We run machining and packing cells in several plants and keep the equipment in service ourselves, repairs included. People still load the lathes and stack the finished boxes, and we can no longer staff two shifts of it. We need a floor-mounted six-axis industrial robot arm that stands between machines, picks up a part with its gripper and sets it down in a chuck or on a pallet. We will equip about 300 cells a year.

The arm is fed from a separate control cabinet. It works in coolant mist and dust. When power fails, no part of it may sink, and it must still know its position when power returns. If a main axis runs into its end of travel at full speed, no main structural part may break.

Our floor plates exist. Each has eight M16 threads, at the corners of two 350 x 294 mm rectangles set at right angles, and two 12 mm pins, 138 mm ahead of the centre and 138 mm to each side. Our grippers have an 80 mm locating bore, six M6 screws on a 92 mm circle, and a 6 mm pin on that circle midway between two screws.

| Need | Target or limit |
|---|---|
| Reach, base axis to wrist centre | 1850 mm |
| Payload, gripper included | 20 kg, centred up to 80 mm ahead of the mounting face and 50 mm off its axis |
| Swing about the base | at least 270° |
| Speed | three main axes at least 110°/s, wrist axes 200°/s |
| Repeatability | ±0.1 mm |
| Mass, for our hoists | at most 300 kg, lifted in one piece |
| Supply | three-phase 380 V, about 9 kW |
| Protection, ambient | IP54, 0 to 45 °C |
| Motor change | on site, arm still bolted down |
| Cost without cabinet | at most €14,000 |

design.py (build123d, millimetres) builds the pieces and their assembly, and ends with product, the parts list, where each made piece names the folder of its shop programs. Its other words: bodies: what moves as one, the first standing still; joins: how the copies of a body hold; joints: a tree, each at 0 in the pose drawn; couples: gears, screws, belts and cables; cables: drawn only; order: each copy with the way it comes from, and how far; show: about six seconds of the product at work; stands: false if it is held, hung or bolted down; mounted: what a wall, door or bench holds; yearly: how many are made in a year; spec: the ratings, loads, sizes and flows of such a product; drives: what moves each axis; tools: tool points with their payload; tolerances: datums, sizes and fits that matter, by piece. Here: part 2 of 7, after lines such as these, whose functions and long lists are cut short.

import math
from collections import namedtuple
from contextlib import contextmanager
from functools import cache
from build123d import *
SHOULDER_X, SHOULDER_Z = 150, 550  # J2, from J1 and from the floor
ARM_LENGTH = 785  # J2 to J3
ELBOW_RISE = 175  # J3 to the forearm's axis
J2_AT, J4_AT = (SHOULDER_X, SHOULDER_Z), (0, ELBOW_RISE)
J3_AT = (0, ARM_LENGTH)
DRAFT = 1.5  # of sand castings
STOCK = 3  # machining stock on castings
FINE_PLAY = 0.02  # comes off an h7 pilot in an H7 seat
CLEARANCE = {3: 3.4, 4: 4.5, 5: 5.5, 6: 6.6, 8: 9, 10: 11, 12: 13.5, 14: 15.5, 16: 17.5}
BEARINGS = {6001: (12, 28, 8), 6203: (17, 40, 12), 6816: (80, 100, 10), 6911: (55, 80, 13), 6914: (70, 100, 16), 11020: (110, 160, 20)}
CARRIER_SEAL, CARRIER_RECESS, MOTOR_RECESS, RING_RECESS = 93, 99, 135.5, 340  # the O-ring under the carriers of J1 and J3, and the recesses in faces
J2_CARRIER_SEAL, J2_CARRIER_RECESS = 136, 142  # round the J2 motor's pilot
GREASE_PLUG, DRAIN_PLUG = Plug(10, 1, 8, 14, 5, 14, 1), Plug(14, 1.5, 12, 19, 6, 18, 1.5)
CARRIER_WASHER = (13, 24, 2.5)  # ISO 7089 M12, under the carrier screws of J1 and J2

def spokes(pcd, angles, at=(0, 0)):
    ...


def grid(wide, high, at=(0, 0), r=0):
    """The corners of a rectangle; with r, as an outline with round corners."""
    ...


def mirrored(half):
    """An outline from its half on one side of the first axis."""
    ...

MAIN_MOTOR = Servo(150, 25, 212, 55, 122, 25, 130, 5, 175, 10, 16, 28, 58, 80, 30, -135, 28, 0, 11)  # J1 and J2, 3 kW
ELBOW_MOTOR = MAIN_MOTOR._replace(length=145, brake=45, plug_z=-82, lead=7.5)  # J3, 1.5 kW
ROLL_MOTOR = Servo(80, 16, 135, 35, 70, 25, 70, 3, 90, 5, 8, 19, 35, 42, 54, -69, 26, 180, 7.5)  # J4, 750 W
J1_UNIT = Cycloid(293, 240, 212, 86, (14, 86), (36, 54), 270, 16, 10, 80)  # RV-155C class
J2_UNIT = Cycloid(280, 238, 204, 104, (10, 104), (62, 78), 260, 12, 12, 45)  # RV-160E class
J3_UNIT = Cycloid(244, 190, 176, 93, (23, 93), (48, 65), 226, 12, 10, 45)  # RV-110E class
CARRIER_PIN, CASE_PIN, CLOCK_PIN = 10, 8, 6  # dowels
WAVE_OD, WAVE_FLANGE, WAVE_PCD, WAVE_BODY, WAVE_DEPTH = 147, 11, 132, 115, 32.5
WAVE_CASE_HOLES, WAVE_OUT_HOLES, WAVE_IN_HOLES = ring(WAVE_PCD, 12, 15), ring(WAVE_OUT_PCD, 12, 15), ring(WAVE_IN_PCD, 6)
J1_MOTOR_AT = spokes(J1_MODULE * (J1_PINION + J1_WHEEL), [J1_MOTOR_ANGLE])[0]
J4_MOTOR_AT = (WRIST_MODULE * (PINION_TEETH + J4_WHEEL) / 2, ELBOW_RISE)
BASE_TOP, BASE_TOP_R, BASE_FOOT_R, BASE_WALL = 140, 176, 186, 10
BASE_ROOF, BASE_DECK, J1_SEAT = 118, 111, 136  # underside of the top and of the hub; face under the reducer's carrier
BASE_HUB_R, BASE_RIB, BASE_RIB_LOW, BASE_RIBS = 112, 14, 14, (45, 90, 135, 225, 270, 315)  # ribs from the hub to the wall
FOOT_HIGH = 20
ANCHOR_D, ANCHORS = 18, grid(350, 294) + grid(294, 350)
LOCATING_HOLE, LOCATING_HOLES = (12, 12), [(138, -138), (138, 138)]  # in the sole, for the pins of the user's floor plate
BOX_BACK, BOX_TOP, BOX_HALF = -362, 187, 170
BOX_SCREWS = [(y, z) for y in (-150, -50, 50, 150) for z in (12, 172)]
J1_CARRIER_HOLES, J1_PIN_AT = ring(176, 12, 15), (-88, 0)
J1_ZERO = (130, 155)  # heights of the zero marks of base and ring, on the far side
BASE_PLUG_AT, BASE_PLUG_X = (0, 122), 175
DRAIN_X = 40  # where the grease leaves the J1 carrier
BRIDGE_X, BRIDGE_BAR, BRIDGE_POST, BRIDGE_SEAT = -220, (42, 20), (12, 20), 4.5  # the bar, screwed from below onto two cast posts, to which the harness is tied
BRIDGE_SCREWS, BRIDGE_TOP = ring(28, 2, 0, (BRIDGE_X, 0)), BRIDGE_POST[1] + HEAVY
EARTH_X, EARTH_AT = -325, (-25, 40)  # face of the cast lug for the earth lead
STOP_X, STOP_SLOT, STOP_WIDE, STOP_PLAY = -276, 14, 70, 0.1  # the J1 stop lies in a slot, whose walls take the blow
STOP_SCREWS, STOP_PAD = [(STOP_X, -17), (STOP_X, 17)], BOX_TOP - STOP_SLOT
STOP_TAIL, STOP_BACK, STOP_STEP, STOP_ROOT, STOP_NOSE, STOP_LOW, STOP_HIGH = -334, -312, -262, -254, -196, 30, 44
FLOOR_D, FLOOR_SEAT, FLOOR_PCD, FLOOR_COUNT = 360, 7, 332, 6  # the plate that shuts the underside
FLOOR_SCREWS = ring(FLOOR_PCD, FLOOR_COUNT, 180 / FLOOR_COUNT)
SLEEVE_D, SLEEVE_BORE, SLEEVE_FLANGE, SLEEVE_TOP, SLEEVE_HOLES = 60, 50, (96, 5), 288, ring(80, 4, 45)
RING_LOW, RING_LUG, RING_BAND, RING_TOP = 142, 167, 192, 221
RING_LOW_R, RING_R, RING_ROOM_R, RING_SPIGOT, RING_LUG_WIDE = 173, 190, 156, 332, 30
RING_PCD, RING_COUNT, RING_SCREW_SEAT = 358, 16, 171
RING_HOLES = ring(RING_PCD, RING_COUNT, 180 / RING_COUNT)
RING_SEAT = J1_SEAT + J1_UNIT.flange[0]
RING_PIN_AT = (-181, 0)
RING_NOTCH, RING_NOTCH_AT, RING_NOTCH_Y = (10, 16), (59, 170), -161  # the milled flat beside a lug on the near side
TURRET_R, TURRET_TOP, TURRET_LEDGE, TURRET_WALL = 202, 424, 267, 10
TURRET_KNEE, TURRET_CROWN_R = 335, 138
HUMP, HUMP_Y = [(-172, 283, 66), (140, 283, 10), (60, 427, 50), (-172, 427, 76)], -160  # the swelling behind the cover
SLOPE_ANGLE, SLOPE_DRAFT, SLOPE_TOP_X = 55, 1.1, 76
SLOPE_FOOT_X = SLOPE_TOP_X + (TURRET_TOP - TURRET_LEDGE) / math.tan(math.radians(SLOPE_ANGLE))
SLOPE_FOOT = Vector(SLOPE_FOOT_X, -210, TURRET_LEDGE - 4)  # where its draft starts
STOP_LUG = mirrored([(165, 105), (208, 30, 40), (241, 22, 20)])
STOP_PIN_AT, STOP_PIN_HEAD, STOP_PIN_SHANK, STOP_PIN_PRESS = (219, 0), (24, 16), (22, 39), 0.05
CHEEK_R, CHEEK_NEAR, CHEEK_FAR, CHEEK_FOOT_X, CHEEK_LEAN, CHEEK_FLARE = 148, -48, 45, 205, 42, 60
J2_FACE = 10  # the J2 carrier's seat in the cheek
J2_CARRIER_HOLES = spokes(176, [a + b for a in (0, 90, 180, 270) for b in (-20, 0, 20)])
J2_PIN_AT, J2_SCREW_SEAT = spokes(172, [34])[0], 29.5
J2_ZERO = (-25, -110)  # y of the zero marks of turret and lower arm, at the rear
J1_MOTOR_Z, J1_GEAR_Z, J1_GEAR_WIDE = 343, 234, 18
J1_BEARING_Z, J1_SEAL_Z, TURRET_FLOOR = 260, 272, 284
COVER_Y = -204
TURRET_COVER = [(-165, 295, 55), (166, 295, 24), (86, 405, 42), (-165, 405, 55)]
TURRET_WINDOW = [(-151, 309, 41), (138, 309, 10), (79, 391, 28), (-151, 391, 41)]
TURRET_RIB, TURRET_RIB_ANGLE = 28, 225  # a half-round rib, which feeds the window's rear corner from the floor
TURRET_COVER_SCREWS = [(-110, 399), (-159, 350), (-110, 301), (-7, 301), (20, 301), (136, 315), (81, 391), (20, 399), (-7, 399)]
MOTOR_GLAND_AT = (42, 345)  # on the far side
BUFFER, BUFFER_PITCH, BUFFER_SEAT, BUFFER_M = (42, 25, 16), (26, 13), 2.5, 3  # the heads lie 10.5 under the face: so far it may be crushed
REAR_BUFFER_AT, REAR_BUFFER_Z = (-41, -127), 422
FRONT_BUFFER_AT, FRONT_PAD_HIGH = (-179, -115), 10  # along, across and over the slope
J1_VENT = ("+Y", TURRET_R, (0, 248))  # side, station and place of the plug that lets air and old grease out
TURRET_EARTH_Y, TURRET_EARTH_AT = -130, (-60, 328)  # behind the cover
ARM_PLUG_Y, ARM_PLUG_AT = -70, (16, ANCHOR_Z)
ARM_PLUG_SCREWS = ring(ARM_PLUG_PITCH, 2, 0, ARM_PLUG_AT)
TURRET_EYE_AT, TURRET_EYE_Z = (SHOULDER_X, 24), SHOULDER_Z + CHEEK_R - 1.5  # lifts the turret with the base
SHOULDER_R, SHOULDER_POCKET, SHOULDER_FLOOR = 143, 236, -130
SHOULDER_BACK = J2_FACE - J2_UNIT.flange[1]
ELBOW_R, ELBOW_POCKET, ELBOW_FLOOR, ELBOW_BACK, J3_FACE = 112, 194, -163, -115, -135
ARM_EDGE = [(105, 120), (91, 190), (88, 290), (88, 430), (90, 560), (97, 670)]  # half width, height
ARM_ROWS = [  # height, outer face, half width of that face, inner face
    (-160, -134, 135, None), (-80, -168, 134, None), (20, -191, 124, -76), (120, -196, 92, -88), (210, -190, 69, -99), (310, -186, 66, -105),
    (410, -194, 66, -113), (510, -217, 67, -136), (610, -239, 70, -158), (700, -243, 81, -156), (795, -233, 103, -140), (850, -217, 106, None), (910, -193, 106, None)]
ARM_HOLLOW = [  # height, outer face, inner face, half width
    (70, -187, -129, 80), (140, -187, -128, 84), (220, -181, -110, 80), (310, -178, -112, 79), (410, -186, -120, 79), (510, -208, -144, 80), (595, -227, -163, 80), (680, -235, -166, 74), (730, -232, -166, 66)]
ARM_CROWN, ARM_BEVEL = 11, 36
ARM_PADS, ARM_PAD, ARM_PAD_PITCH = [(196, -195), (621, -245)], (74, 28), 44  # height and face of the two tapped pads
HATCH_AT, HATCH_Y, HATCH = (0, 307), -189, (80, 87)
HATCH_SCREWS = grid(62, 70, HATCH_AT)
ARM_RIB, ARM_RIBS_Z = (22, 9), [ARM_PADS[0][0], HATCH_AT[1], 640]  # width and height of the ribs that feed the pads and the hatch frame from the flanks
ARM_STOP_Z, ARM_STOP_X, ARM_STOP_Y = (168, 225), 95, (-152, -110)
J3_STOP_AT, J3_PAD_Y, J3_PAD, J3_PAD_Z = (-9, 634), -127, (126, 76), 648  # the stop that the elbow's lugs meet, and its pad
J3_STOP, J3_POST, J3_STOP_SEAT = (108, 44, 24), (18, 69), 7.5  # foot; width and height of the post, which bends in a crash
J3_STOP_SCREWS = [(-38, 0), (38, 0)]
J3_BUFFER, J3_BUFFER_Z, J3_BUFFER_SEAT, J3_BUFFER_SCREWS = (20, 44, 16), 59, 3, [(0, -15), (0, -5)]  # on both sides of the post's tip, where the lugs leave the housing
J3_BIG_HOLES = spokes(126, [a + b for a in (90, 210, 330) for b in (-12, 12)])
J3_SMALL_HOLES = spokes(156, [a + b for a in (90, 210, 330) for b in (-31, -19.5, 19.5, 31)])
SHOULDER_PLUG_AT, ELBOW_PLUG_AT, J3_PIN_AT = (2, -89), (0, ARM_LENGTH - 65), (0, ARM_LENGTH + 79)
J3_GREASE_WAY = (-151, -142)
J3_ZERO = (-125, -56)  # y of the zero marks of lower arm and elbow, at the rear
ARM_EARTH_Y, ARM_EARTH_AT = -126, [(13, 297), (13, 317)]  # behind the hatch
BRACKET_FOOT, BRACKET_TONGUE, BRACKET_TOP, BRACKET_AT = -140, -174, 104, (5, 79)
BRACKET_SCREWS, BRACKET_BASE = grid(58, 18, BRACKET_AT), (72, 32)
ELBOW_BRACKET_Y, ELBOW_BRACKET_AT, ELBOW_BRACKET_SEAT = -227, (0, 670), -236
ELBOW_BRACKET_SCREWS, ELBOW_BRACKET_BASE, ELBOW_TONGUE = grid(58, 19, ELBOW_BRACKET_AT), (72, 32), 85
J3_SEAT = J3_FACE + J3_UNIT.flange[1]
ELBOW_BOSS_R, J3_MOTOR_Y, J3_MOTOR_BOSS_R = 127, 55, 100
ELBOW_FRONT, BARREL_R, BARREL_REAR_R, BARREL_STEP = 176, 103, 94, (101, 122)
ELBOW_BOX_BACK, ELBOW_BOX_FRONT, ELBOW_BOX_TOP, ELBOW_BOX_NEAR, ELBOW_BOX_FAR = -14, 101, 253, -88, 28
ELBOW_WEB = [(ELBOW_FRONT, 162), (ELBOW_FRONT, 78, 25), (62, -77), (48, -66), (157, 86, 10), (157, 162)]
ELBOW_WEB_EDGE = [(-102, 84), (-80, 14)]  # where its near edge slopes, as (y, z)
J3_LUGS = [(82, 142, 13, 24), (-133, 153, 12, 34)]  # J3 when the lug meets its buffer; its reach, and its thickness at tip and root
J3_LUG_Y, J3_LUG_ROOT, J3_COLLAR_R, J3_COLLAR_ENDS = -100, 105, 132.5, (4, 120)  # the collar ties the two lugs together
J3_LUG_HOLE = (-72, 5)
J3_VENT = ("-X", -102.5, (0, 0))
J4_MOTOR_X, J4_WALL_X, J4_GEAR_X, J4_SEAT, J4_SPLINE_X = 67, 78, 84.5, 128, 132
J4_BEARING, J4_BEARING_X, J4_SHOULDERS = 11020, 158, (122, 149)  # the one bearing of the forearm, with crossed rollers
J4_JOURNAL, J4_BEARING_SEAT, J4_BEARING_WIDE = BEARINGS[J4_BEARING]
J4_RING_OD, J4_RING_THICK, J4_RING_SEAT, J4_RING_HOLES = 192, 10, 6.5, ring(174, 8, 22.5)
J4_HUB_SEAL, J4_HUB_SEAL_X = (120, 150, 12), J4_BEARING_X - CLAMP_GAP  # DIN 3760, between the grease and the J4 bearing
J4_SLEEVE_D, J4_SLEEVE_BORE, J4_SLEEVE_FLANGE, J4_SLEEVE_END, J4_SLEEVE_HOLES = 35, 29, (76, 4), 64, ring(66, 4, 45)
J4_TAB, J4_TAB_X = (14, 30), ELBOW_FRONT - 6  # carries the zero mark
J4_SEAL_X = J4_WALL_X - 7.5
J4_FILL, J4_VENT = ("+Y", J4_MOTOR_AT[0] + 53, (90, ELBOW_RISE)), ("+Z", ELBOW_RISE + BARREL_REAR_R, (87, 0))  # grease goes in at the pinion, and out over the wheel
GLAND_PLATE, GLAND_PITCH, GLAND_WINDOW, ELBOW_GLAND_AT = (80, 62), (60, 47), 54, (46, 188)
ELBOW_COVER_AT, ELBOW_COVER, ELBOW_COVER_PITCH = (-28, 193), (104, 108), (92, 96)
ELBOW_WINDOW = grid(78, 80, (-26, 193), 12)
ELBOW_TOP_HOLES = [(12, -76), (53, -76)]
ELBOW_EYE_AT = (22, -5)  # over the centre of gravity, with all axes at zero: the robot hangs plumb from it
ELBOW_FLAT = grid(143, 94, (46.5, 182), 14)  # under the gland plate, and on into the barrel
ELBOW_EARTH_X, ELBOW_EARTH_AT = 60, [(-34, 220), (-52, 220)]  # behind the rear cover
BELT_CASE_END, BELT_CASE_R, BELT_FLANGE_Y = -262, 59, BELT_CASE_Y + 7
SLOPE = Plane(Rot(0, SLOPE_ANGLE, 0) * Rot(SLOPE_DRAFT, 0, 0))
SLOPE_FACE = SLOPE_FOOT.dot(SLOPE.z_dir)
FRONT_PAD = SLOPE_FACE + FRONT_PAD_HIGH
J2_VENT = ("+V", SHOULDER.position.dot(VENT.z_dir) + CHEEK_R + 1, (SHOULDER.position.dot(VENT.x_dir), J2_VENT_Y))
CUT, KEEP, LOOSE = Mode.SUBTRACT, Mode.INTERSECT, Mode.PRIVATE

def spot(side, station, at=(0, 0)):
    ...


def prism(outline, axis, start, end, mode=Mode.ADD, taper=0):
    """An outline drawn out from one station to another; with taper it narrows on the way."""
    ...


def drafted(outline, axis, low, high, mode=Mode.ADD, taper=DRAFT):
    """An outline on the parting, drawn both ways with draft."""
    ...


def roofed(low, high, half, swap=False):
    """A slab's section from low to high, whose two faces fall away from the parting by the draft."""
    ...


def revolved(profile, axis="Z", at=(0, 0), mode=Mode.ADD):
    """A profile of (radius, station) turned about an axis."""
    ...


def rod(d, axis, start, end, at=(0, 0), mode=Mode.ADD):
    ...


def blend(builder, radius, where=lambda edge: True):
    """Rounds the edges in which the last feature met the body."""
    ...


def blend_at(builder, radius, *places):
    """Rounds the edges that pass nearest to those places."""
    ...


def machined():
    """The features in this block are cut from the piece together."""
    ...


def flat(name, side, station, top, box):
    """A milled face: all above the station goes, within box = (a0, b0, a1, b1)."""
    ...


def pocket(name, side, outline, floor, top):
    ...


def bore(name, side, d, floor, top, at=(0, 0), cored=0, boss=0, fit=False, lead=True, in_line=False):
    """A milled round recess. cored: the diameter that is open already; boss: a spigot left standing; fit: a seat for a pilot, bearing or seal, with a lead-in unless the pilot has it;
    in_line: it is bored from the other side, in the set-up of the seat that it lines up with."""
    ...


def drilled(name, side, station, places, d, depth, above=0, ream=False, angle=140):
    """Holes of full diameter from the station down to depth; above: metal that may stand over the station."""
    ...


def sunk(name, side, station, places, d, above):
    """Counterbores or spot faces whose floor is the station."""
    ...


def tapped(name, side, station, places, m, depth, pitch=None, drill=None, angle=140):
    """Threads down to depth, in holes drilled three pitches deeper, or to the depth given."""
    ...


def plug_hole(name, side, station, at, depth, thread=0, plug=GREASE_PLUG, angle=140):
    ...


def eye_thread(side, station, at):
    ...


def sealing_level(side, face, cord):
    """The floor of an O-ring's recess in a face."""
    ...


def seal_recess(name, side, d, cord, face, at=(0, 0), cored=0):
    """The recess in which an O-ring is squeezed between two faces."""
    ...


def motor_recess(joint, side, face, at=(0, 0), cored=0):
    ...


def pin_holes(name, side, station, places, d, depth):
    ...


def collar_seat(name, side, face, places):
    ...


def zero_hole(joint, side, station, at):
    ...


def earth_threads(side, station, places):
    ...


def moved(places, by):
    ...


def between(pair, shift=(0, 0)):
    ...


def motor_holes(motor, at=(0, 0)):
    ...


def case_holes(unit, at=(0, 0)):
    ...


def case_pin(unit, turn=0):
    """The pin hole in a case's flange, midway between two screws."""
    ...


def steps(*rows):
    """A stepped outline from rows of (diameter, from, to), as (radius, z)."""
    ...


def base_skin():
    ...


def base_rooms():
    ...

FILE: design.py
def make_base():
    with BuildPart() as base:
        add(base_skin())
        add(base_rooms(), mode=CUT)
        with machined():
            flat("Sole", "-Z", 0, -2 * STOCK, (BOX_BACK - 10, -200, 200, 200))
            bore("Seat of the floor plate", "-Z", FLOOR_D + 1, FLOOR_SEAT, 0, cored=FLOOR_PCD - 22)
            tapped("Floor plate screws", "-Z", FLOOR_SEAT, FLOOR_SCREWS, 4, 9)
            bore("Face under the hub", "-Z", 2 * BASE_HUB_R - 16, BASE_DECK, BASE_DECK - STOCK, cored=50)
            bore("Sleeve bore", "-Z", SLEEVE_D, J1_SEAT + 1, BASE_DECK, cored=50, fit=True, in_line=True)
            drilled("Carrier screws", "-Z", BASE_DECK, J1_CARRIER_HOLES, CLEARANCE[12], BASE_TOP - BASE_DECK)
            tapped("Sleeve screws", "-Z", BASE_DECK, SLEEVE_HOLES, 5, 10)
            pin_holes("Carrier dowel", "-Z", BASE_DECK, [J1_PIN_AT], CARRIER_PIN, BASE_TOP - BASE_DECK)
            sunk("Tie bar screw seats", "-Z", BRIDGE_SEAT, BRIDGE_SCREWS, 8, BRIDGE_SEAT)
            drilled("Tie bar screws", "-Z", BRIDGE_SEAT, BRIDGE_SCREWS, CLEARANCE[4], BRIDGE_POST[1] - BRIDGE_SEAT + 1)
            drilled("Locating holes, 12 H7", "-Z", 0, LOCATING_HOLES, *LOCATING_HOLE, ream=True)
            zero_hole("J1", "+Y", BASE_TOP_R + 1, (0, J1_ZERO[0]))
            bore("Top face", "+Z", 2 * BASE_TOP_R + 4, BASE_TOP, BASE_TOP + 6, cored=50)
            bore("Seat of the J1 carrier", "+Z", J1_UNIT.carrier, J1_SEAT, BASE_TOP, cored=50, fit=True)
            seal_recess("Recess of the carrier's O-ring", "+Z", CARRIER_RECESS, 3, J1_SEAT, cored=50)
            collar_seat("Collar of the carrier dowel", "+Z", J1_SEAT, [J1_PIN_AT])
            pocket("Slot of the stop", "+Z", grid(STOP_ROOT - STOP_TAIL + 16, STOP_WIDE + STOP_PLAY, ((STOP_ROOT + STOP_TAIL) / 2, 0), 7), STOP_PAD, BOX_TOP + 1)
            tapped("Stop screws", "+Z", STOP_PAD, STOP_SCREWS, 16, 25)
            sunk("Anchor spot faces", "+Z", FOOT_HIGH - 1, ANCHORS, 30, 3)
            drilled("Anchor holes for M16", "+Z", FOOT_HIGH - 1, ANCHORS, ANCHOR_D, FOOT_HIGH)
            flat("Face of the connector plate", "-X", BOX_BACK, BOX_BACK - 6, (-BOX_HALF - 2, -2, BOX_HALF + 2, BOX_TOP + 2))
            tapped("Connector plate screws", "-X", BOX_BACK, BOX_SCREWS, 5, 9)
            sunk("Earth face", "-X", EARTH_X, [EARTH_AT], 26, 3)
            earth_threads("-X", EARTH_X, [EARTH_AT])
            sunk("Drain plug seat", "+X", BASE_PLUG_X, [BASE_PLUG_AT], DRAIN_PLUG.head + 2, 4)
            plug_hole("Drain plug", "+X", BASE_PLUG_X, BASE_PLUG_AT, BASE_PLUG_X - DRAIN_X, plug=DRAIN_PLUG, angle=118)
            drilled("Drain passage", "+Z", sealing_level("+Z", J1_SEAT, 3), [(DRAIN_X, 0)], 8, 11, angle=118)
    return base.part


@cache
def j1_ring_skin():
    with BuildPart() as lug:
        half = [(RING_LUG, RING_LUG_WIDE / 2), (RING_BAND, RING_LUG_WIDE / 2 + 1.5, 6), (RING_BAND, RING_LUG_WIDE / 2 + 9), (RING_BAND + 2, RING_LUG_WIDE / 2 + 9)]
        prism([(y, z, *r) for z, y, *r in mirrored(half)], "X", RING_R - 32, RING_R + 8)
    with BuildPart() as lugs:
        add([Rot(0, 0, 360 * (k + 0.5) / RING_COUNT) * lug.part for k in range(RING_COUNT)])
        revolved([(0, RING_LUG - 2), (RING_R - 1.5, RING_LUG - 2), (RING_R, RING_TOP + 8), (0, RING_TOP + 8)], mode=KEEP)
    with BuildPart() as skin:
        revolved([(0, RING_LOW - 2), (RING_LOW_R, RING_LOW - 2), (RING_LOW_R + 2, RING_BAND, 5), (RING_R - 1.5 * (RING_TOP + 8 - RING_BAND) / (RING_TOP + 10 - RING_LUG), RING_BAND), (RING_R, RING_TOP + 8), (0, RING_TOP + 8)])
        add(lugs.part)
    return skin.part


@cache
def j1_ring_rooms():
    r = J1_UNIT.body / 2 - STOCK
    with BuildPart() as room:
        revolved([(0, RING_LOW - 30), (r - 2, RING_LOW - 30), (r, RING_SEAT + 2), (RING_ROOM_R - 2, RING_SEAT + 2, 3), (RING_ROOM_R, RING_TOP + 8), (RING_ROOM_R - 2, RING_TOP + 35), (0, RING_TOP + 35)])
    return [room.part]


def make_j1_ring():
    with BuildPart() as dish:
        add(j1_ring_skin())
        add(j1_ring_rooms(), mode=CUT)
        with machined():
            bore("Top of the spigot", "+Z", 2 * RING_R + 4, RING_TOP + 5, RING_TOP + 9, cored=2 * RING_ROOM_R - 4)
            bore("Joint face and spigot", "+Z", 2 * RING_R + 20, RING_TOP, RING_TOP + 5, boss=RING_SPIGOT - FINE_PLAY)
            bore("Face under the reducer's flange", "+Z", J1_UNIT.od + 5, RING_SEAT, RING_SEAT + STOCK, cored=J1_UNIT.body - 12)
            bore("Seat of the J1 case", "+Z", J1_UNIT.body, RING_LOW - 1, RING_SEAT, cored=J1_UNIT.body - 12, fit=True)
            tapped("Case screws", "+Z", RING_SEAT, case_holes(J1_UNIT), 10, 20)
            pin_holes("Case dowel", "+Z", RING_SEAT, case_pin(J1_UNIT), CASE_PIN, 17)
            collar_seat("Collar of the case dowel", "+Z", RING_SEAT, case_pin(J1_UNIT))
            drilled("Turret dowel, 6 H7", "+Z", RING_TOP, [RING_PIN_AT], CLOCK_PIN, 12, ream=True)
            zero_hole("J1", "+Y", RING_LOW_R + 1, (0, J1_ZERO[1]))
            pocket("Notch", "-Y", grid(*RING_NOTCH, RING_NOTCH_AT, 3), RING_NOTCH_Y, RING_NOTCH_Y - 6)
            bore("Underside", "-Z", 2 * RING_LOW_R + 4, RING_LOW, RING_LOW - STOCK, cored=J1_UNIT.body - 12)
            sunk("Screw seats", "-Z", RING_SCREW_SEAT, RING_HOLES, 18, RING_SCREW_SEAT - RING_LOW)
            drilled("Turret screws", "-Z", RING_SCREW_SEAT, RING_HOLES, CLEARANCE[10], RING_TOP - RING_SCREW_SEAT + 1)
    return dish.part


def cheek_outline(inset=0):
    r, lean = CHEEK_R + 1 - inset, math.radians(CHEEK_LEAN)
    knee = SHOULDER_Z - r * math.tan(lean / 2)
    foot = CHEEK_FOOT_X - inset
    return [(SHOULDER_X - r, 255), (foot, 255), (foot, knee - (SHOULDER_X + r - foot) / math.tan(lean), 150), (SHOULDER_X + r, knee, r), (SHOULDER_X + r, SHOULDER_Z + r, r), (SHOULDER_X - r, SHOULDER_Z + r, r)]


@cache
def turret_skin():
    motor_x, half = J1_MOTOR_AT[0], MAIN_MOTOR.frame / 2
    with BuildPart() as cheek:
        drafted(cheek_outline(), "Y", CHEEK_NEAR, CHEEK_FLARE)
        prism([(CHEEK_FAR + STOCK, 720), (CHEEK_FAR + STOCK, 450, 200), (CHEEK_FLARE + 2, 330), (80, 330), (80, 720)], "X", -20, 320, CUT)
    with BuildPart() as hump:
        prism(HUMP, "Y", 0, HUMP_Y, taper=1.1)
        fillet(hump.faces().sort_by(Axis.Y)[0].edges(), 9)
    with BuildPart() as lug:
        prism(STOP_LUG, "Z", 205, TURRET_LEDGE)
        prism(roofed(190, TURRET_LEDGE - 5, 210, swap=True), "X", 0, 260, KEEP)
    slope = moved([(320, TURRET_LEDGE), (SLOPE_FOOT_X, TURRET_LEDGE, 18), (SLOPE_FOOT_X - 200 / math.tan(math.radians(SLOPE_ANGLE)), TURRET_LEDGE + 200), (320, TURRET_LEDGE + 200)], (0, SLOPE_FOOT.Z - TURRET_LEDGE))
    with BuildPart() as boss:
        prism(TURRET_COVER, "Y", COVER_Y - STOCK, CHEEK_NEAR + 4, taper=-DRAFT)
        prism(slope, "Y", SLOPE_FOOT.Y, 0, CUT, SLOPE_DRAFT)  # flush with the slope
    with BuildPart() as pad:  # runs back into the cheek, so that the pattern draws
        along, edge = FRONT_BUFFER_AT[0], FRONT_BUFFER_AT[1] - 25
        prism([(along - 38, -20), (along - 34, edge, 15), (along + 34, edge, 15), (along + 38, -20)], "S", SLOPE_FACE - 22, FRONT_PAD, taper=15)
        fillet(pad.faces().sort_by(Axis((0, 0, 0), SLOPE.z_dir))[-1].edges(), 4)
    with BuildPart() as skin:
        revolved([(0, 200), (TURRET_R, 200), (TURRET_R, TURRET_KNEE, 90), (TURRET_CROWN_R, TURRET_TOP - 10, 40), (0, TURRET_TOP + 6)])
        prism(slope, "Y", SLOPE_FOOT.Y, -SLOPE_FOOT.Y, CUT, SLOPE_DRAFT)
        blend(skin, 10)
        prism(slope, "Y", -SLOPE_FOOT.Y, -20, CUT, SLOPE_DRAFT)
        add(cheek.part)
        add(hump.part)
        prism([(-260, J1_MOTOR_Z + 5), (motor_x + half + 4, J1_MOTOR_Z + 5, 6), (motor_x + half + 4, 460), (-260, 460)], "Y", 1, 210, CUT, -1.1)
        add(lug.part)
        prism([(-210, 190), (210, 190), (210, RING_TOP - 1.5), (0, RING_TOP - 5.5), (-210, RING_TOP - 1.5)], "X", -260, 260, CUT)
        prism([(motor_x - half - 4, J1_MOTOR_Z + 5), (motor_x - half - 4, J1_MOTOR_Z - 32, 8), (motor_x, J1_MOTOR_Z - 70, 30), (motor_x + half, J1_MOTOR_Z - 70), (motor_x + half, J1_MOTOR_Z + 5)], "Y", 2, J1_MOTOR_AT[1] + half + 2, taper=1.1)
        add(boss.part)
        prism(grid(GLAND_PLATE[0] + 4, GLAND_PLATE[1] + 4, MOTOR_GLAND_AT, 8), "Y", -COVER_Y + STOCK, 130, taper=-DRAFT)
        blend_at(skin, 6, spot("S", SLOPE_FACE, (FRONT_BUFFER_AT[0], CHEEK_NEAR)))  # the cheek's root
        blend_at(skin, 12, (0, HUMP_Y, TURRET_COVER[2][1]))
        blend_at(skin, 8, (MOTOR_GLAND_AT[0], -HUMP_Y, MOTOR_GLAND_AT[1] + GLAND_PLATE[1] / 2))
        add(pad.part)
        for y in (CHEEK_NEAR, CHEEK_FAR + STOCK):
            blend_at(skin, 3, spot("Y", y, spokes(2 * CHEEK_R, [45], J2_AT)[0]))
        blend_at(skin, 4, (0, -TURRET_R, TURRET_COVER[0][1]))
        blend_at(skin, 3, (STOP_LUG[2][0] - 4, 3 - STOP_LUG[2][1], TURRET_LEDGE - 5))
    return skin.part

@cache
def turret_rooms():
    wall, r = TURRET_WALL, RING_SPIGOT / 2 - STOCK
    with BuildPart() as gear_room:
        revolved([(0, 175), (r, 175), (r, TURRET_FLOOR - wall - 2, 16), (74, TURRET_FLOOR - wall - 2, 6), (62, J1_BEARING_Z - 2, 4), (SLEEVE_D / 2, J1_BEARING_Z - 2), (SLEEVE_D / 2, TURRET_FLOOR + 6), (0, TURRET_FLOOR + 6)])
        rod(72, "Z", 240, J1_MOTOR_Z - 8, J1_MOTOR_AT)
    with BuildPart() as cable_room:
        revolved([(0, TURRET_FLOOR), (TURRET_R - wall, TURRET_FLOOR, 10), (TURRET_R - wall, TURRET_KNEE - 3, 80), (TURRET_CROWN_R - 6, TURRET_TOP - wall - 7, 30), (0, TURRET_TOP - wall - 4)])
        prism([(-260, 270), (SLOPE_FOOT_X - 18, 270), (SLOPE_TOP_X - 18, TURRET_TOP), (-260, TURRET_TOP)], "Y", -210, 210, KEEP)
        prism(grid(260, 260, (J1_MOTOR_AT[0] + MAIN_MOTOR.frame / 2 + 18 - 130, 130 - wall), 10), "Z", J1_MOTOR_Z - 28, 440, CUT)
        rod(92, "Z", 270, 440, J1_MOTOR_AT, CUT)
        rod(SLEEVE_BORE - 2, "Z", TURRET_FLOOR + 2, J1_MOTOR_Z - 10)
        prism(grid(64, 44, REAR_BUFFER_AT, 10), "Z", REAR_BUFFER_Z - 20, 440, CUT)
        prism([(60, TURRET_FLOOR + 8), (CHEEK_FOOT_X - 14, TURRET_FLOOR + 8, 10), (CHEEK_FOOT_X - 14, 365, 30), (CHEEK_FOOT_X - 2, 405, 6), (130, 397), (60, 404)], "Y", CHEEK_NEAR + 10, CHEEK_FAR - 8)
        rod(TURRET_RIB, "Z", TURRET_FLOOR - 5, TURRET_KNEE, spokes(2 * (TURRET_R - wall + 2), [TURRET_RIB_ANGLE])[0], CUT)
        prism(TURRET_WINDOW, "Y", -95, COVER_Y - 40)
        prism(grid(12, 2 * (TURRET_EARTH_AT[1] + 9 - TURRET_FLOOR), (TURRET_EARTH_AT[0], TURRET_FLOOR), 4), "Y", TURRET_EARTH_Y - 2, TURRET_EARTH_Y + 17, CUT)
        for x, z in ARM_PLUG_SCREWS:
            prism(grid(16, 2 * (z + 8 - TURRET_FLOOR), (x, TURRET_FLOOR), 4), "Y", ARM_PLUG_Y - 2, ARM_PLUG_Y + 15, CUT)
        rod(GLAND_WINDOW, "Y", 150, -COVER_Y + 35, MOTOR_GLAND_AT)
    with BuildPart() as j2_room:
        way = MAIN_MOTOR.pilot / 2 - STOCK
        revolved([(0, CHEEK_NEAR - 35), (J2_UNIT.body / 2 - 1, CHEEK_NEAR - 35), (J2_UNIT.body / 2 + 3, CHEEK_NEAR), (J2_UNIT.body / 2 + 3, J2_FACE - 7, 3), (way, J2_FACE - 7), (way, CHEEK_FAR + STOCK), (way - 2, CHEEK_FAR + 35), (0, CHEEK_FAR + 35)], "Y", J2_AT)
    return [gear_room.part, cable_room.part, j2_room.part]


def make_turret():
    way = MAIN_MOTOR.pilot - 2 * STOCK - 2
    with BuildPart() as turret:
        add(turret_skin())
        add(turret_rooms(), mode=CUT)
        with machined():
            flat("Joint face", "-Z", RING_TOP, RING_TOP - 6, (-205, -205, 246, 205))
            seal_recess("Recess of the ring's O-ring", "-Z", RING_RECESS, 3, RING_TOP, cored=RING_SPIGOT - 8)
            bore("Register of the J1 ring", "-Z", RING_SPIGOT, RING_TOP + 6, sealing_level("-Z", RING_TOP, 3), cored=RING_SPIGOT - 8, fit=True)
            bore("Hub face", "-Z", 140, J1_BEARING_Z, J1_BEARING_Z - STOCK, cored=SLEEVE_D - 2)
            bore("Seat of the centre gear's bearing and its spring", "-Z", BEARINGS[6816][1] + FINE_PLAY, J1_SEAL_Z, J1_BEARING_Z, cored=SLEEVE_D - 2, fit=True)
            bore("Seat of the sleeve's seal", "-Z", 80, J1_SEAL_Z + 8.5, J1_SEAL_Z, cored=SLEEVE_D - 2, fit=True)
            bore("Room round the sleeve", "-Z", SLEEVE_D + 6, TURRET_FLOOR + 1, J1_SEAL_Z + 8.5, cored=SLEEVE_D - 2)
            tapped("J1 ring screws", "-Z", RING_TOP, RING_HOLES, 10, 23)
            pin_holes("J1 ring dowel", "-Z", RING_TOP, [RING_PIN_AT], CLOCK_PIN, 19)
            collar_seat("Collar of the J1 ring dowel", "-Z", RING_TOP, [RING_PIN_AT])
            drilled("Stop pin", "-Z", RING_TOP, [STOP_PIN_AT], STOP_PIN_SHANK[0], TURRET_LEDGE - RING_TOP - 2, ream=True)
            pocket("Face of the J1 motor", "+Z", grid(MAIN_MOTOR.frame + 24, MAIN_MOTOR.frame + 22, moved([J1_MOTOR_AT], (-10, 10.5))[0], 10), J1_MOTOR_Z, J1_MOTOR_Z + 6)
            motor_recess("J1", "+Z", J1_MOTOR_Z, J1_MOTOR_AT)
            bore("Pilot of the J1 motor", "+Z", MAIN_MOTOR.pilot, J1_MOTOR_Z - MAIN_MOTOR.spigot - 1, sealing_level("+Z", J1_MOTOR_Z, 2), J1_MOTOR_AT, fit=True, lead=False)
            bore("Way of the pinion", "+Z", 68, J1_MOTOR_Z - 10, J1_MOTOR_Z - MAIN_MOTOR.spigot - 1, J1_MOTOR_AT)
            tapped("J1 motor screws", "+Z", J1_MOTOR_Z, motor_holes(MAIN_MOTOR, J1_MOTOR_AT), 10, 17)
            pocket("Seat of the rear buffer", "+Z", grid(BUFFER[0] + 6, BUFFER[1] + 6, REAR_BUFFER_AT, 7), REAR_BUFFER_Z, REAR_BUFFER_Z + 10)
            tapped("Rear buffer screws", "+Z", REAR_BUFFER_Z, grid(*BUFFER_PITCH, REAR_BUFFER_AT), BUFFER_M, 9)
            tapped("Front buffer screws", "+S", FRONT_PAD, grid(*BUFFER_PITCH, FRONT_BUFFER_AT), BUFFER_M, 9)
            eye_thread("+Z", TURRET_EYE_Z, TURRET_EYE_AT)
            bore("Room of the case screws", "-Y", J2_UNIT.od + 2, CHEEK_NEAR + 10, CHEEK_NEAR, J2_AT, cored=J2_UNIT.body)
            bore("Face round the seat", "-Y", J2_UNIT.body - 2, J2_FACE - 5, J2_FACE - 8, J2_AT, cored=way)
            bore("Seat of the J2 carrier", "-Y", J2_UNIT.carrier, J2_FACE, J2_FACE - 5, J2_AT, cored=way, fit=True)
            seal_recess("Recess of the carrier's O-ring", "-Y", J2_CARRIER_RECESS, 3, J2_FACE, J2_AT, cored=way)
            collar_seat("Collar of the carrier dowel", "-Y", J2_FACE, moved([J2_PIN_AT], J2_AT))
            bore("Pilot of the J2 motor", "-Y", MAIN_MOTOR.pilot, CHEEK_FAR, sealing_level("-Y", J2_FACE, 3), J2_AT, cored=way, fit=True, lead=False)
            flat("Face of the cover", "-Y", COVER_Y, COVER_Y - STOCK - 1, (-170, 290, 155, 410))
            tapped("Cover screws", "-Y", COVER_Y, TURRET_COVER_SCREWS, 4, 9)
            sunk("Earth face", "-Y", TURRET_EARTH_Y, [TURRET_EARTH_AT], 26, 3)
            earth_threads("-Y", TURRET_EARTH_Y, [TURRET_EARTH_AT])
            sunk("Seats of the arm coupling", "-Y", ARM_PLUG_Y, ARM_PLUG_SCREWS, 24, 3)
            tapped("Arm coupling screws", "-Y", ARM_PLUG_Y, ARM_PLUG_SCREWS, 4, 9)
            bore("Face of the J2 motor", "+Y", 232, CHEEK_FAR, CHEEK_FAR + STOCK + 2, J2_AT, cored=way)
            motor_recess("J2", "+Y", CHEEK_FAR, J2_AT, cored=way)
            sunk("Carrier screw seats", "+Y", J2_SCREW_SEAT, moved(J2_CARRIER_HOLES, J2_AT), CARRIER_WASHER[1] + 2, CHEEK_FAR - J2_SCREW_SEAT)
            drilled("Carrier screws", "+Y", J2_SCREW_SEAT, moved(J2_CARRIER_HOLES, J2_AT), CLEARANCE[12], J2_SCREW_SEAT - J2_FACE + 1)
            pin_holes("Carrier dowel", "+Y", CHEEK_FAR, moved([J2_PIN_AT], J2_AT), CARRIER_PIN, CHEEK_FAR - J2_FACE + 1)
            tapped("J2 motor screws", "+Y", CHEEK_FAR, motor_holes(MAIN_MOTOR, J2_AT), 10, 22)
            flat("Face of the gland plate", "+Y", -COVER_Y, -COVER_Y + STOCK + 1, (-5, 308, 90, 382))
            tapped("Gland plate screws", "+Y", -COVER_Y, grid(*GLAND_PITCH, MOTOR_GLAND_AT), 4, 9)
            plug_hole("J1 vent", *J1_VENT, TURRET_R - RING_SPIGOT / 2 + 2 * STOCK, 11)
            plug_hole("J2 vent", *J2_VENT, CHEEK_R + 3 - MAIN_MOTOR.pilot / 2, 11, angle=118)
            zero_hole("J2", "-X", SHOULDER_X - CHEEK_R, (J2_ZERO[0], SHOULDER_Z))
    return turret.part


def arm_face(rows, crown, bevel):
    """All that lies behind a crowned, bevelled face along the lower arm; rows are (height, station, half width)."""
    reach, sections = 45, []
    for z, y, half in rows:
        edge, tip = y + crown, y + crown + math.copysign(reach * math.tan(math.radians(bevel)), crown)
        rim = [(half, edge, z), (half + reach, tip, z), (half + reach, -10, z), (-half - reach, -10, z), (-half - reach, tip, z), (-half, edge, z)]
        sections.append(Face(Wire([Edge.make_bezier(rim[-1], (0, y - crown, z), rim[0]), *[Edge.make_line(p, q) for p, q in zip(rim, rim[1:])]])))
    return loft(sections, mode=LOOSE)


def arm_hollow(rib=0):
    """The cable way up the lower arm, a wall inside its skin; or what is left of it between ribs of that height."""
    sections = []
    for z, outer, inner, half in ARM_HOLLOW:
        outer, inner, half = outer + rib, inner + rib, half - rib
        flat_half, edge = half - 20, outer + ARM_CROWN * 0.9
        rim = [(flat_half, edge, z), (half, edge + 14, z), (half, inner - 14, z), (flat_half, inner - 4, z), (-flat_half, inner - 4, z), (-half, inner - 14, z), (-half, edge + 14, z), (-flat_half, edge, z)]
        sections.append(Face(Wire([Edge.make_bezier(rim[-1], (0, 2 * outer - edge, z), rim[0]), *[Edge.make_line(p, q) for p, q in zip(rim, rim[1:])]])))
    return loft(sections, mode=LOOSE)


def arm_outline():
    low, high = spokes(2 * SHOULDER_R, [22])[0], spokes(2 * ELBOW_R, [-9], J3_AT)[0]
    flank = [low, *ARM_EDGE, high]
    ways = [Vector(-math.sin(math.radians(a)), math.cos(math.radians(a))) for a in (22, -9)]
    sides = [Edge.make_spline([Vector(k * x, z) for x, z in flank], [Vector(k * w.X, w.Y) for w in ways]) for k in (1, -1)]
    ends = [Edge.make_three_point_arc(p, (0, z), (-p[0], p[1])) for p, z in ((low, -SHOULDER_R), (high, ARM_LENGTH + ELBOW_R))]
    return Face(Wire([*sides, *ends]))


def barrelled(wide, high, at, r):
    """A pad's outline, whose sides across the parting fall away from it by the draft."""
    rise = wide / 2 * math.tan(math.radians(DRAFT))
    half = [(0, high / 2 + rise), (wide / 2, high / 2, r), (wide / 2, -high / 2, r), (0, -high / 2 - rise)]
    return moved(half + [(-a, b, *r) for a, b, *r in half[2:0:-1]], at)


def arm_pad(outline, face, root):
    """A boss on the arm from root to its machined face, with a roof of stock."""
    with BuildPart(mode=LOOSE) as boss:
        way = math.copysign(1, face - root)
        prism(outline, "Y", root, face + 8 * way)
        prism(roofed(*sorted((root - 20 * way, face + (4.5 if way > 0 else 2.5) * way)), 150, swap=True), "Z", -200, 950, KEEP)
    return boss.part


@cache
def arm_skin():
    with BuildPart() as relief:
        add(arm_face([(z, inner, half) for z, _, half, inner in ARM_ROWS if inner], -ARM_CROWN / 2, ARM_BEVEL - 6))
        rod(2 * SHOULDER_R + 1, "Y", -270, 0, mode=CUT)
        rod(2 * ELBOW_R + 1, "Y", -270, 0, J3_AT, CUT)
    with BuildPart() as skin:
        prism(arm_outline(), "Y", -270, -50)
        prism(roofed(-300, SHOULDER_BACK + 4.5, 150, swap=True), "Z", -200, 950, KEEP)
        prism([(-150, ELBOW_BACK + 1.5), (0, ELBOW_BACK + 4.5), (150, ELBOW_BACK + 1.5), (150, 0), (-150, 0)], "Z", 620, 950, CUT)
        add(arm_face([row[:3] for row in ARM_ROWS], ARM_CROWN, ARM_BEVEL), mode=KEEP)
        add(relief.part, mode=CUT)
        pads = [arm_pad(barrelled(*ARM_PAD, (0, z), 13), face, face + 20) for z, face in ARM_PADS]
        hatch = arm_pad(barrelled(HATCH[0] + 4, HATCH[1] + 3, HATCH_AT, 18), HATCH_Y, HATCH_Y + 20)
        stop_pad = arm_pad(barrelled(*J3_PAD, (0, J3_PAD_Z), 8), J3_PAD_Y, -170)
        add([*pads, hatch, stop_pad])
        drafted(grid(ARM_STOP_Y[1] - ARM_STOP_Y[0] + 5, ARM_STOP_Z[1] - ARM_STOP_Z[0] + 5, (sum(ARM_STOP_Y) / 2, sum(ARM_STOP_Z) / 2), 5), "X", -ARM_STOP_X, ARM_STOP_X)
        half, (waist, outer, crowned, _) = ARM_EDGE[3][0], ARM_ROWS[6]
        blend_at(skin, 6, *[(k * half, outer + ARM_CROWN + (half - crowned) * math.tan(math.radians(ARM_BEVEL)), waist) for k in (-1, 1)])
        for z, face in ARM_PADS:
            blend_at(skin, 3, (ARM_PAD[0] / 6, face + 6, z + ARM_PAD[1] / 2))
        blend_at(skin, 2, (HATCH[0] / 2 + 2, HATCH_Y + 8, HATCH_AT[1]))
    return skin.part


@cache
def arm_rooms():
    with BuildPart() as room:
        add(arm_hollow())
        add([prism(grid(2 * SHOULDER_R, ARM_RIB[0], (0, z)), "Y", -270, -90, LOOSE) - arm_hollow(ARM_RIB[1]) for z in ARM_RIBS_Z], mode=CUT)
        bosses = [prism(grid(ARM_PAD[0] - 6, ARM_PAD[1] - 4, (0, z), 11), "Y", face - 10, face + 22, LOOSE) for z, face in ARM_PADS]
        add([*bosses, prism(grid(78, 64, (0, 678), 6), "Y", -270, ELBOW_BRACKET_Y, LOOSE), prism(grid(*HATCH, HATCH_AT, 12), "Y", HATCH_Y - 10, HATCH_Y + 16, LOOSE)], mode=CUT)
        prism(grid(48, 56, HATCH_AT, 10), "Y", HATCH_Y + 30, HATCH_Y - 35)
        prism(grid(16, 38, between(ARM_EARTH_AT), 4), "Y", ARM_EARTH_Y - 2, ARM_EARTH_Y + 26, CUT)
        revolved([(0, SHOULDER_FLOOR), (SHOULDER_POCKET / 2 - 2, SHOULDER_FLOOR, 8), (SHOULDER_POCKET / 2 + 1, -235), (0, -235)], "Y")
        revolved([(0, ELBOW_FLOOR - 2), (ELBOW_POCKET / 2 - 1, ELBOW_FLOOR - 2, 4), (ELBOW_POCKET / 2 + 1, -280), (0, -280)], "Y", J3_AT)
        prism(grid(BRACKET_BASE[0] + 2, BRACKET_BASE[1] + 2, BRACKET_AT, 8), "Y", SHOULDER_FLOOR + 2, BRACKET_FOOT - 2, CUT)
    with BuildPart() as j2_room:
        r = J2_UNIT.body / 2 - STOCK
        revolved([(0, -30), (r, -30), (r, SHOULDER_FLOOR + 12, 14), (0, SHOULDER_FLOOR + 12)], "Y")
    with BuildPart() as j3_room:
        r = J3_UNIT.carrier / 2 - STOCK
        revolved([(0, ELBOW_BACK + 35), (r + 1, ELBOW_BACK + 35), (r, J3_FACE + STOCK, 3), (40, J3_FACE + STOCK), (38, J3_GREASE_WAY[0], 4), (0, J3_GREASE_WAY[0])], "Y", J3_AT)
        prism(grid(16, 54, moved([ELBOW_PLUG_AT], (0, 19))[0], 7), "Y", *J3_GREASE_WAY)  # from the plug to the carrier's bore
    return [room.part, j2_room.part, j3_room.part]


def make_lower_arm():
    with BuildPart() as arm:
        add(arm_skin())
        add(arm_rooms(), mode=CUT)
        with machined():
            bore("Face of the J2 case", "+Y", 2 * SHOULDER_R + 2, SHOULDER_BACK, SHOULDER_BACK + 5, cored=J2_UNIT.body - 8)
            bore("Seat of the J2 case", "+Y", J2_UNIT.body, J2_FACE - J2_UNIT.length - 2, SHOULDER_BACK, cored=J2_UNIT.body - 8, fit=True)
            tapped("J2 case screws", "+Y", SHOULDER_BACK, case_holes(J2_UNIT), 12, 27)
            pin_holes("J2 case dowel", "+Y", SHOULDER_BACK, case_pin(J2_UNIT), CASE_PIN, 19)
            collar_seat("Collar of the J2 case dowel", "+Y", SHOULDER_BACK, case_pin(J2_UNIT))
            bore("Face of the elbow boss", "+Y", 2 * ELBOW_R + 2, ELBOW_BACK, ELBOW_BACK + 5, J3_AT, cored=J3_UNIT.carrier - 8)
            bore("Seat of the J3 carrier", "+Y", J3_UNIT.carrier, J3_FACE, ELBOW_BACK, J3_AT, cored=76, fit=True)
            seal_recess("Recess of the carrier's O-ring", "+Y", CARRIER_RECESS, 3, J3_FACE, J3_AT, cored=76)
            collar_seat("Collar of the carrier dowel", "+Y", J3_FACE, [J3_PIN_AT])
            pocket("Seat of the J3 stop", "+Y", grid(J3_PAD[0] + 24, J3_STOP[1] + 12, (0, J3_STOP_AT[1]), 10), J3_PAD_Y, J3_PAD_Y + 5)
            tapped("J3 stop screws", "+Y", J3_PAD_Y, moved(J3_STOP_SCREWS, J3_STOP_AT), 16, 26, drill=30)
            bore("Floor of the elbow pocket", "-Y", ELBOW_POCKET - 14, ELBOW_FLOOR, ELBOW_FLOOR - STOCK, J3_AT)
            drilled("Large carrier screws", "-Y", ELBOW_FLOOR, moved(J3_BIG_HOLES, J3_AT), CLEARANCE[14], J3_FACE - ELBOW_FLOOR + 1)
            drilled("Small carrier screws", "-Y", ELBOW_FLOOR, moved(J3_SMALL_HOLES, J3_AT), CLEARANCE[8], J3_FACE - ELBOW_FLOOR + 1)
            pin_holes("Carrier dowel", "-Y", ELBOW_FLOOR, [J3_PIN_AT], CARRIER_PIN, J3_FACE - ELBOW_FLOOR + 1)
            plug_hole("J3 grease plug", "-Y", ELBOW_FLOOR, ELBOW_PLUG_AT, 16, 14.5)
            sunk("J2 plug seat", "-Y", SHOULDER_FLOOR + 2, [SHOULDER_PLUG_AT], 18, 3)
            plug_hole("J2 grease plug", "-Y", SHOULDER_FLOOR + 2, SHOULDER_PLUG_AT, 14, 12.5)
            zero_hole("J2", "-X", -SHOULDER_R, (J2_ZERO[1], 0))
            zero_hole("J3", "-X", -ELBOW_R, (J3_ZERO[0], ARM_LENGTH))
            pocket("Seat of the shoulder bracket", "-Y", grid(BRACKET_BASE[0] + 10, BRACKET_BASE[1] + 10, BRACKET_AT, 10), BRACKET_FOOT, BRACKET_FOOT - STOCK)
            tapped("Shoulder bracket screws", "-Y", BRACKET_FOOT, BRACKET_SCREWS, 5, 9)
            for z, face in ARM_PADS:
                pocket("Clamp pad", "-Y", grid(ARM_PAD[0] + 8, ARM_PAD[1] + 8, (0, z), 10), face, face - STOCK)
                tapped("Clamp pad threads", "-Y", face, [(k * ARM_PAD_PITCH / 2, z) for k in (-1, 1)], 8, 14)
            pocket("Face of the hatch", "-Y", grid(HATCH[0] + 10, HATCH[1] + 10, HATCH_AT, 10), HATCH_Y, HATCH_Y - STOCK)
            tapped("Hatch screws", "-Y", HATCH_Y, HATCH_SCREWS, 4, 9)
            pocket("Earth face", "-Y", grid(20, 46, between(ARM_EARTH_AT), 7), ARM_EARTH_Y, ARM_EARTH_Y - STOCK)
            earth_threads("-Y", ARM_EARTH_Y, ARM_EARTH_AT)
            sunk("Elbow bracket screw seats", "-Y", ELBOW_BRACKET_SEAT, ELBOW_BRACKET_SCREWS, 6.5, 9)
            drilled("Elbow bracket screws", "-Y", ELBOW_BRACKET_SEAT, ELBOW_BRACKET_SCREWS, CLEARANCE[3], ELBOW_BRACKET_Y - ELBOW_BRACKET_SEAT + 1)
    return arm.part


def j3_lug(angle, reach, tip, root):
    """A stop lug's outline: with J3 at that angle, its face lies flat on the buffer."""
    way = math.copysign(1, angle)
    face = J3_STOP_AT[0] + way * (J3_POST[0] / 2 + J3_BUFFER[2])
    outline = [(face, -J3_LUG_ROOT, 0), (face, -reach, 3), (face + way * tip, -reach, 3), (face + way * root, -J3_LUG_ROOT, 0)]
    return [(*tuple(Vector(x, z).rotate(Axis.Z, angle))[:2], r) for x, z, r in outline]


@cache
def elbow_skin():  # box and web meet the barrel without blends
    y, z = J4_MOTOR_AT
    with BuildPart() as barrel:
        revolved([(0, 55), (BARREL_REAR_R, 55), (BARREL_REAR_R, BARREL_STEP[0], 20), (BARREL_R, BARREL_STEP[1], 20), (BARREL_R, 185), (0, 185)], "X", J4_AT)
        with BuildPart(mode=LOOSE) as lobe:
            prism([(0, z - 58), (y + 54, z - 52, 45), (y + 54, z + 52, 45), (0, z + 58)], "X", 55, 125)
            prism(roofed(40, 121, 140), "Z", 100, 250, KEEP)
        add(lobe.part)
        prism(roofed(J4_MOTOR_X - 4.5, ELBOW_FRONT + 4.5, 140), "Z", 50, 300, KEEP)
    with BuildPart() as collar:
        revolved([(J3_LUG_ROOT + 5, J3_SEAT + 28), (J3_COLLAR_R, J3_SEAT + 28), (J3_COLLAR_R - 1.2, J3_LUG_Y, 2), (J3_LUG_ROOT + 7, J3_LUG_Y)], "Y")
        prism([(0, 0), *spokes(4 * J3_COLLAR_R, (J3_COLLAR_ENDS[0], 60, J3_COLLAR_ENDS[1]))], "Y", 0, 2 * J3_LUG_Y, KEEP)
    with BuildPart() as web:
        high, low = ELBOW_WEB_EDGE
        drafted(moved(ELBOW_WEB, (1, 0)), "Y", high[0], 62)
        prism([high, low, (low[0], -100), (-120, -100), (-120, high[1])], "X", 0, 200, CUT)
    with BuildPart() as skin:
        revolved([(0, J3_SEAT - STOCK), (ELBOW_BOSS_R, J3_SEAT - STOCK), (ELBOW_BOSS_R, J3_SEAT + 32, 6), (J3_MOTOR_BOSS_R + 3, J3_SEAT + 52, 20), (J3_MOTOR_BOSS_R, J3_MOTOR_Y + STOCK), (0, J3_MOTOR_Y + STOCK)], "Y")
        drafted([(ELBOW_BOX_BACK - 5, 60), (ELBOW_BOX_FRONT + 2, 60), (ELBOW_BOX_FRONT + 2, ELBOW_BOX_TOP + 2, 4), (ELBOW_BOX_BACK - 5, ELBOW_BOX_TOP + 2, 4)], "Y", ELBOW_BOX_NEAR - STOCK, ELBOW_BOX_FAR)
        add([barrel.part, web.part])
        drafted([(60, 20), (122, 20), (165, 85), (165, 120), (60, 120)], "Y", -8, 8)
        add(collar.part)
        for lug in J3_LUGS:
            prism(j3_lug(*lug), "Y", J3_SEAT + 28, J3_LUG_Y, taper=1.1)
        prism(grid(J4_TAB[0] + 4, J4_TAB[1], (J4_TAB_X + 1, ELBOW_RISE), 2), "Y", -80, -BARREL_R - 4, taper=2)
        for top, foot in ((ELBOW_WEB[1], ELBOW_WEB[2]), (ELBOW_WEB[4], ELBOW_WEB[3])):  # the edges of the web's near side
            blend_at(skin, 3, spot("Y", between(ELBOW_WEB_EDGE)[0], [0.8 * a + 0.2 * b for a, b in zip(top, foot)]))
        for root in ((J3_COLLAR_R, J3_SEAT + 8, ELBOW_WEB_EDGE[1][1] + 4), (ELBOW_BOX_BACK - 3, J3_SEAT + 3, J3_COLLAR_R)):  # of web and box, on the collar
            blend_at(skin, 5, root)
    return skin.part

@cache
def elbow_rooms():
    with BuildPart() as j3_room:
        r, rim, way = J3_UNIT.body / 2 - STOCK, J3_UNIT.od / 2 - 1, ELBOW_MOTOR.pilot / 2 - STOCK
        revolved([(0, -125), (rim - 2, -125), (rim, J3_SEAT - STOCK), (r, J3_SEAT - STOCK), (r, J3_MOTOR_Y - 48, 12), (way, J3_MOTOR_Y - 18), (way, J3_MOTOR_Y + STOCK), (way - 2, J3_MOTOR_Y + 35), (0, J3_MOTOR_Y + 35)], "Y")
    with BuildPart() as room:
        bores = steps((28, 60, J4_WALL_X + 2), (WAVE_BODY - 2 * STOCK, J4_WALL_X + 2, J4_SEAT + 2), (J4_SHOULDERS[1] - 2 * STOCK, J4_SEAT + 2, J4_BEARING_X + 2), (J4_BEARING_SEAT - 2 * STOCK, J4_BEARING_X + 2, ELBOW_FRONT + 45))
        revolved([(0, 60), *bores, (0, ELBOW_FRONT + 45)], "X", J4_AT)
        prism([(ELBOW_BOX_BACK + 13, 136, 8), (40, 130), (J4_WALL_X - 10, 112, 8), (J4_WALL_X - 10, ELBOW_BOX_TOP - 12, 8), (ELBOW_BOX_BACK + 13, ELBOW_BOX_TOP - 12, 8)], "Y", ELBOW_BOX_NEAR + 14, ELBOW_BOX_FAR - 8)
        prism(grid(34, 36, between(ELBOW_EARTH_AT, (0, 10)), 4), "X", ELBOW_EARTH_X - 2, J4_WALL_X - 8, CUT)
        prism(ELBOW_WINDOW, "X", ELBOW_BOX_BACK + 25, ELBOW_BOX_BACK - 35)
        prism(grid(30, 84, (ELBOW_EYE_AT[0], ELBOW_BOX_TOP), 12), "Y", ELBOW_EYE_AT[1] - 15, ELBOW_BOX_FAR, CUT)
        rod(GLAND_WINDOW - 3, "Y", ELBOW_BOX_NEAR + 25, ELBOW_BOX_NEAR - 35, ELBOW_GLAND_AT)
    return [j3_room.part, room.part]


def make_elbow_housing():
    (y, z), way = J4_MOTOR_AT, ELBOW_MOTOR.pilot - 2 * STOCK - 2
    with BuildPart() as elbow:
        add(elbow_skin())
        add(elbow_rooms(), mode=CUT)
        with machined():
            pocket("Side of the box", "-Y", ELBOW_FLAT, ELBOW_BOX_NEAR, -BARREL_R)
            bore("Inside of the lugs", "-Y", J3_UNIT.od + 4, J3_SEAT - STOCK, J3_LUG_Y - 1, cored=J3_UNIT.od - 8)
            bore("Face of the J3 case", "-Y", J3_UNIT.od + 4, J3_SEAT, J3_SEAT - STOCK, cored=J3_UNIT.body - 12)
            bore("Seat of the J3 case", "-Y", J3_UNIT.body, J3_FACE + J3_UNIT.length + 2, J3_SEAT, cored=J3_UNIT.body - 8, fit=True)
            bore("Pilot of the J3 motor", "-Y", ELBOW_MOTOR.pilot, J3_MOTOR_Y, J3_MOTOR_Y - 22, cored=way, fit=True, lead=False)
            tapped("J3 case screws", "-Y", J3_SEAT, case_holes(J3_UNIT), 10, 26)
            pin_holes("J3 case dowel", "-Y", J3_SEAT, case_pin(J3_UNIT, -90), CASE_PIN, 18)
            collar_seat("Collar of the J3 case dowel", "-Y", J3_SEAT, case_pin(J3_UNIT, -90))
            zero_hole("J4", "-Y", -BARREL_R - 4, (J4_TAB_X, ELBOW_RISE))
            tapped("Gland plate screws", "-Y", ELBOW_BOX_NEAR, grid(*GLAND_PITCH, ELBOW_GLAND_AT), 4, 8)
            bore("Face of the J3 motor", "+Y", 2 * J3_MOTOR_BOSS_R + 16, J3_MOTOR_Y, J3_MOTOR_Y + 9, cored=way)
            motor_recess("J3", "+Y", J3_MOTOR_Y, cored=way)
            tapped("J3 motor screws", "+Y", J3_MOTOR_Y, motor_holes(ELBOW_MOTOR), 10, 22)
            bore("Front face", "+X", 2 * BARREL_R + 14, ELBOW_FRONT, ELBOW_FRONT + 5, J4_AT, cored=150)
            bore("Seat of the J4 bearing", "+X", J4_BEARING_SEAT, J4_BEARING_X, ELBOW_FRONT, J4_AT, cored=J4_SHOULDERS[1] - 8, fit=True)
            bore("Room of the J4 input housing's flange", "+X", J4_SHOULDERS[1], J4_SEAT + STOCK, J4_BEARING_X, J4_AT, cored=J4_SHOULDERS[1] - 8)
            bore("Face under that flange", "+X", J4_SHOULDERS[1], J4_SEAT, J4_SEAT + STOCK, J4_AT, cored=WAVE_BODY - 8)
            bore("Seat of the hub's seal", "+X", J4_HUB_SEAL[1], J4_HUB_SEAL_X - J4_HUB_SEAL[2], J4_BEARING_X, J4_AT, cored=J4_SHOULDERS[1], fit=True)
            bore("Seat of the J4 input housing", "+X", WAVE_BODY, J4_WALL_X + STOCK, J4_SEAT, J4_AT, cored=WAVE_BODY - 8, fit=True)
            bore("Face round the seal", "+X", WAVE_BODY - 2, J4_WALL_X, J4_WALL_X + STOCK, J4_AT, cored=26)
            bore("Seat of the sleeve's seal", "+X", 47, J4_SEAL_X, J4_WALL_X, J4_AT, cored=26, fit=True)
            bore("Room round the sleeve", "+X", J4_SLEEVE_D + 4, J4_WALL_X - 11, J4_SEAL_X, J4_AT, cored=26)
            tapped("J4 input housing screws", "+X", J4_SEAT, moved(WAVE_CASE_HOLES, J4_AT), 5, 11)
            tapped("J4 ring screws", "+X", ELBOW_FRONT, moved(J4_RING_HOLES, J4_AT), 6, 19)
            drilled("Hole in the lower lug", "+X", J3_LUGS[0][1], [J3_LUG_HOLE], 3, 6, above=2)
            pocket("Face of the rear cover", "-X", grid(136, 126, (ELBOW_COVER_AT[0], ELBOW_COVER_AT[1] + 7), 10), ELBOW_BOX_BACK, ELBOW_BOX_BACK - 6)
            tapped("Rear cover screws", "-X", ELBOW_BOX_BACK, grid(*ELBOW_COVER_PITCH, ELBOW_COVER_AT), 4, 8)
            pocket("Face of the J4 motor", "-X", grid(104, 92, (y + 8, z), 10), J4_MOTOR_X, J4_MOTOR_X - 5)
            bore("Pilot of the J4 motor", "-X", ROLL_MOTOR.pilot, J4_MOTOR_X + 45, J4_MOTOR_X, J4_MOTOR_AT, fit=True, lead=False)
            tapped("J4 motor screws", "-X", J4_MOTOR_X, motor_holes(ROLL_MOTOR, J4_MOTOR_AT), 5, 9)
            plug_hole("J3 vent", *J3_VENT, 15, 13)
            zero_hole("J3", "-X", -ELBOW_BOSS_R, (J3_ZERO[1], 0))
            pocket("Earth face", "-X", grid(40, 22, between(ELBOW_EARTH_AT), 7), ELBOW_EARTH_X, ELBOW_EARTH_X - STOCK)
            earth_threads("-X", ELBOW_EARTH_X, ELBOW_EARTH_AT)
            tapped("Threads for the user's valve", "+Z", ELBOW_BOX_TOP + 0.5, ELBOW_TOP_HOLES, 5, 7.5)
            eye_thread("+Z", ELBOW_BOX_TOP, ELBOW_EYE_AT)
            sunk("J4 plug seat", *J4_FILL[:2], [J4_FILL[2]], 18, 3)
            plug_hole("J4 grease plug", *J4_FILL, J4_FILL[1] - y - ROLL_MOTOR.pilot / 2 + 2)
            plug_hole("J4 vent", *J4_VENT, BARREL_REAR_R - WAVE_BODY / 2 + 2, 11)
    return elbow.part


def lobed(lobes, inset=0, waist=60):
    """Overlapping circles along x, with round waists between them."""
    with BuildSketch(mode=LOOSE) as outline:
        for x, r in lobes:
            with Locations((x, 0)):
                Circle(r - inset)
        fillet([v for v in outline.vertices() if abs(v.Y) > 1], waist + inset)
    return outline.face()


def belt_case(front, rear):
    """The outline round the J5 axis and the J6 motor, with those radii."""
    lean = math.degrees(math.acos((front - rear) / BELT_CASE_END))
    a, b = spokes(2 * front, [lean, -lean]), spokes(2 * rear, [lean, -lean], (BELT_CASE_END, 0))
    return Face(Wire([Edge.make_three_point_arc(a[1], (front, 0), a[0]), Edge.make_line(a[0], b[0]), Edge.make_three_point_arc(b[0], (BELT_CASE_END - rear, 0), b[1]), Edge.make_line(b[1], a[1])]))
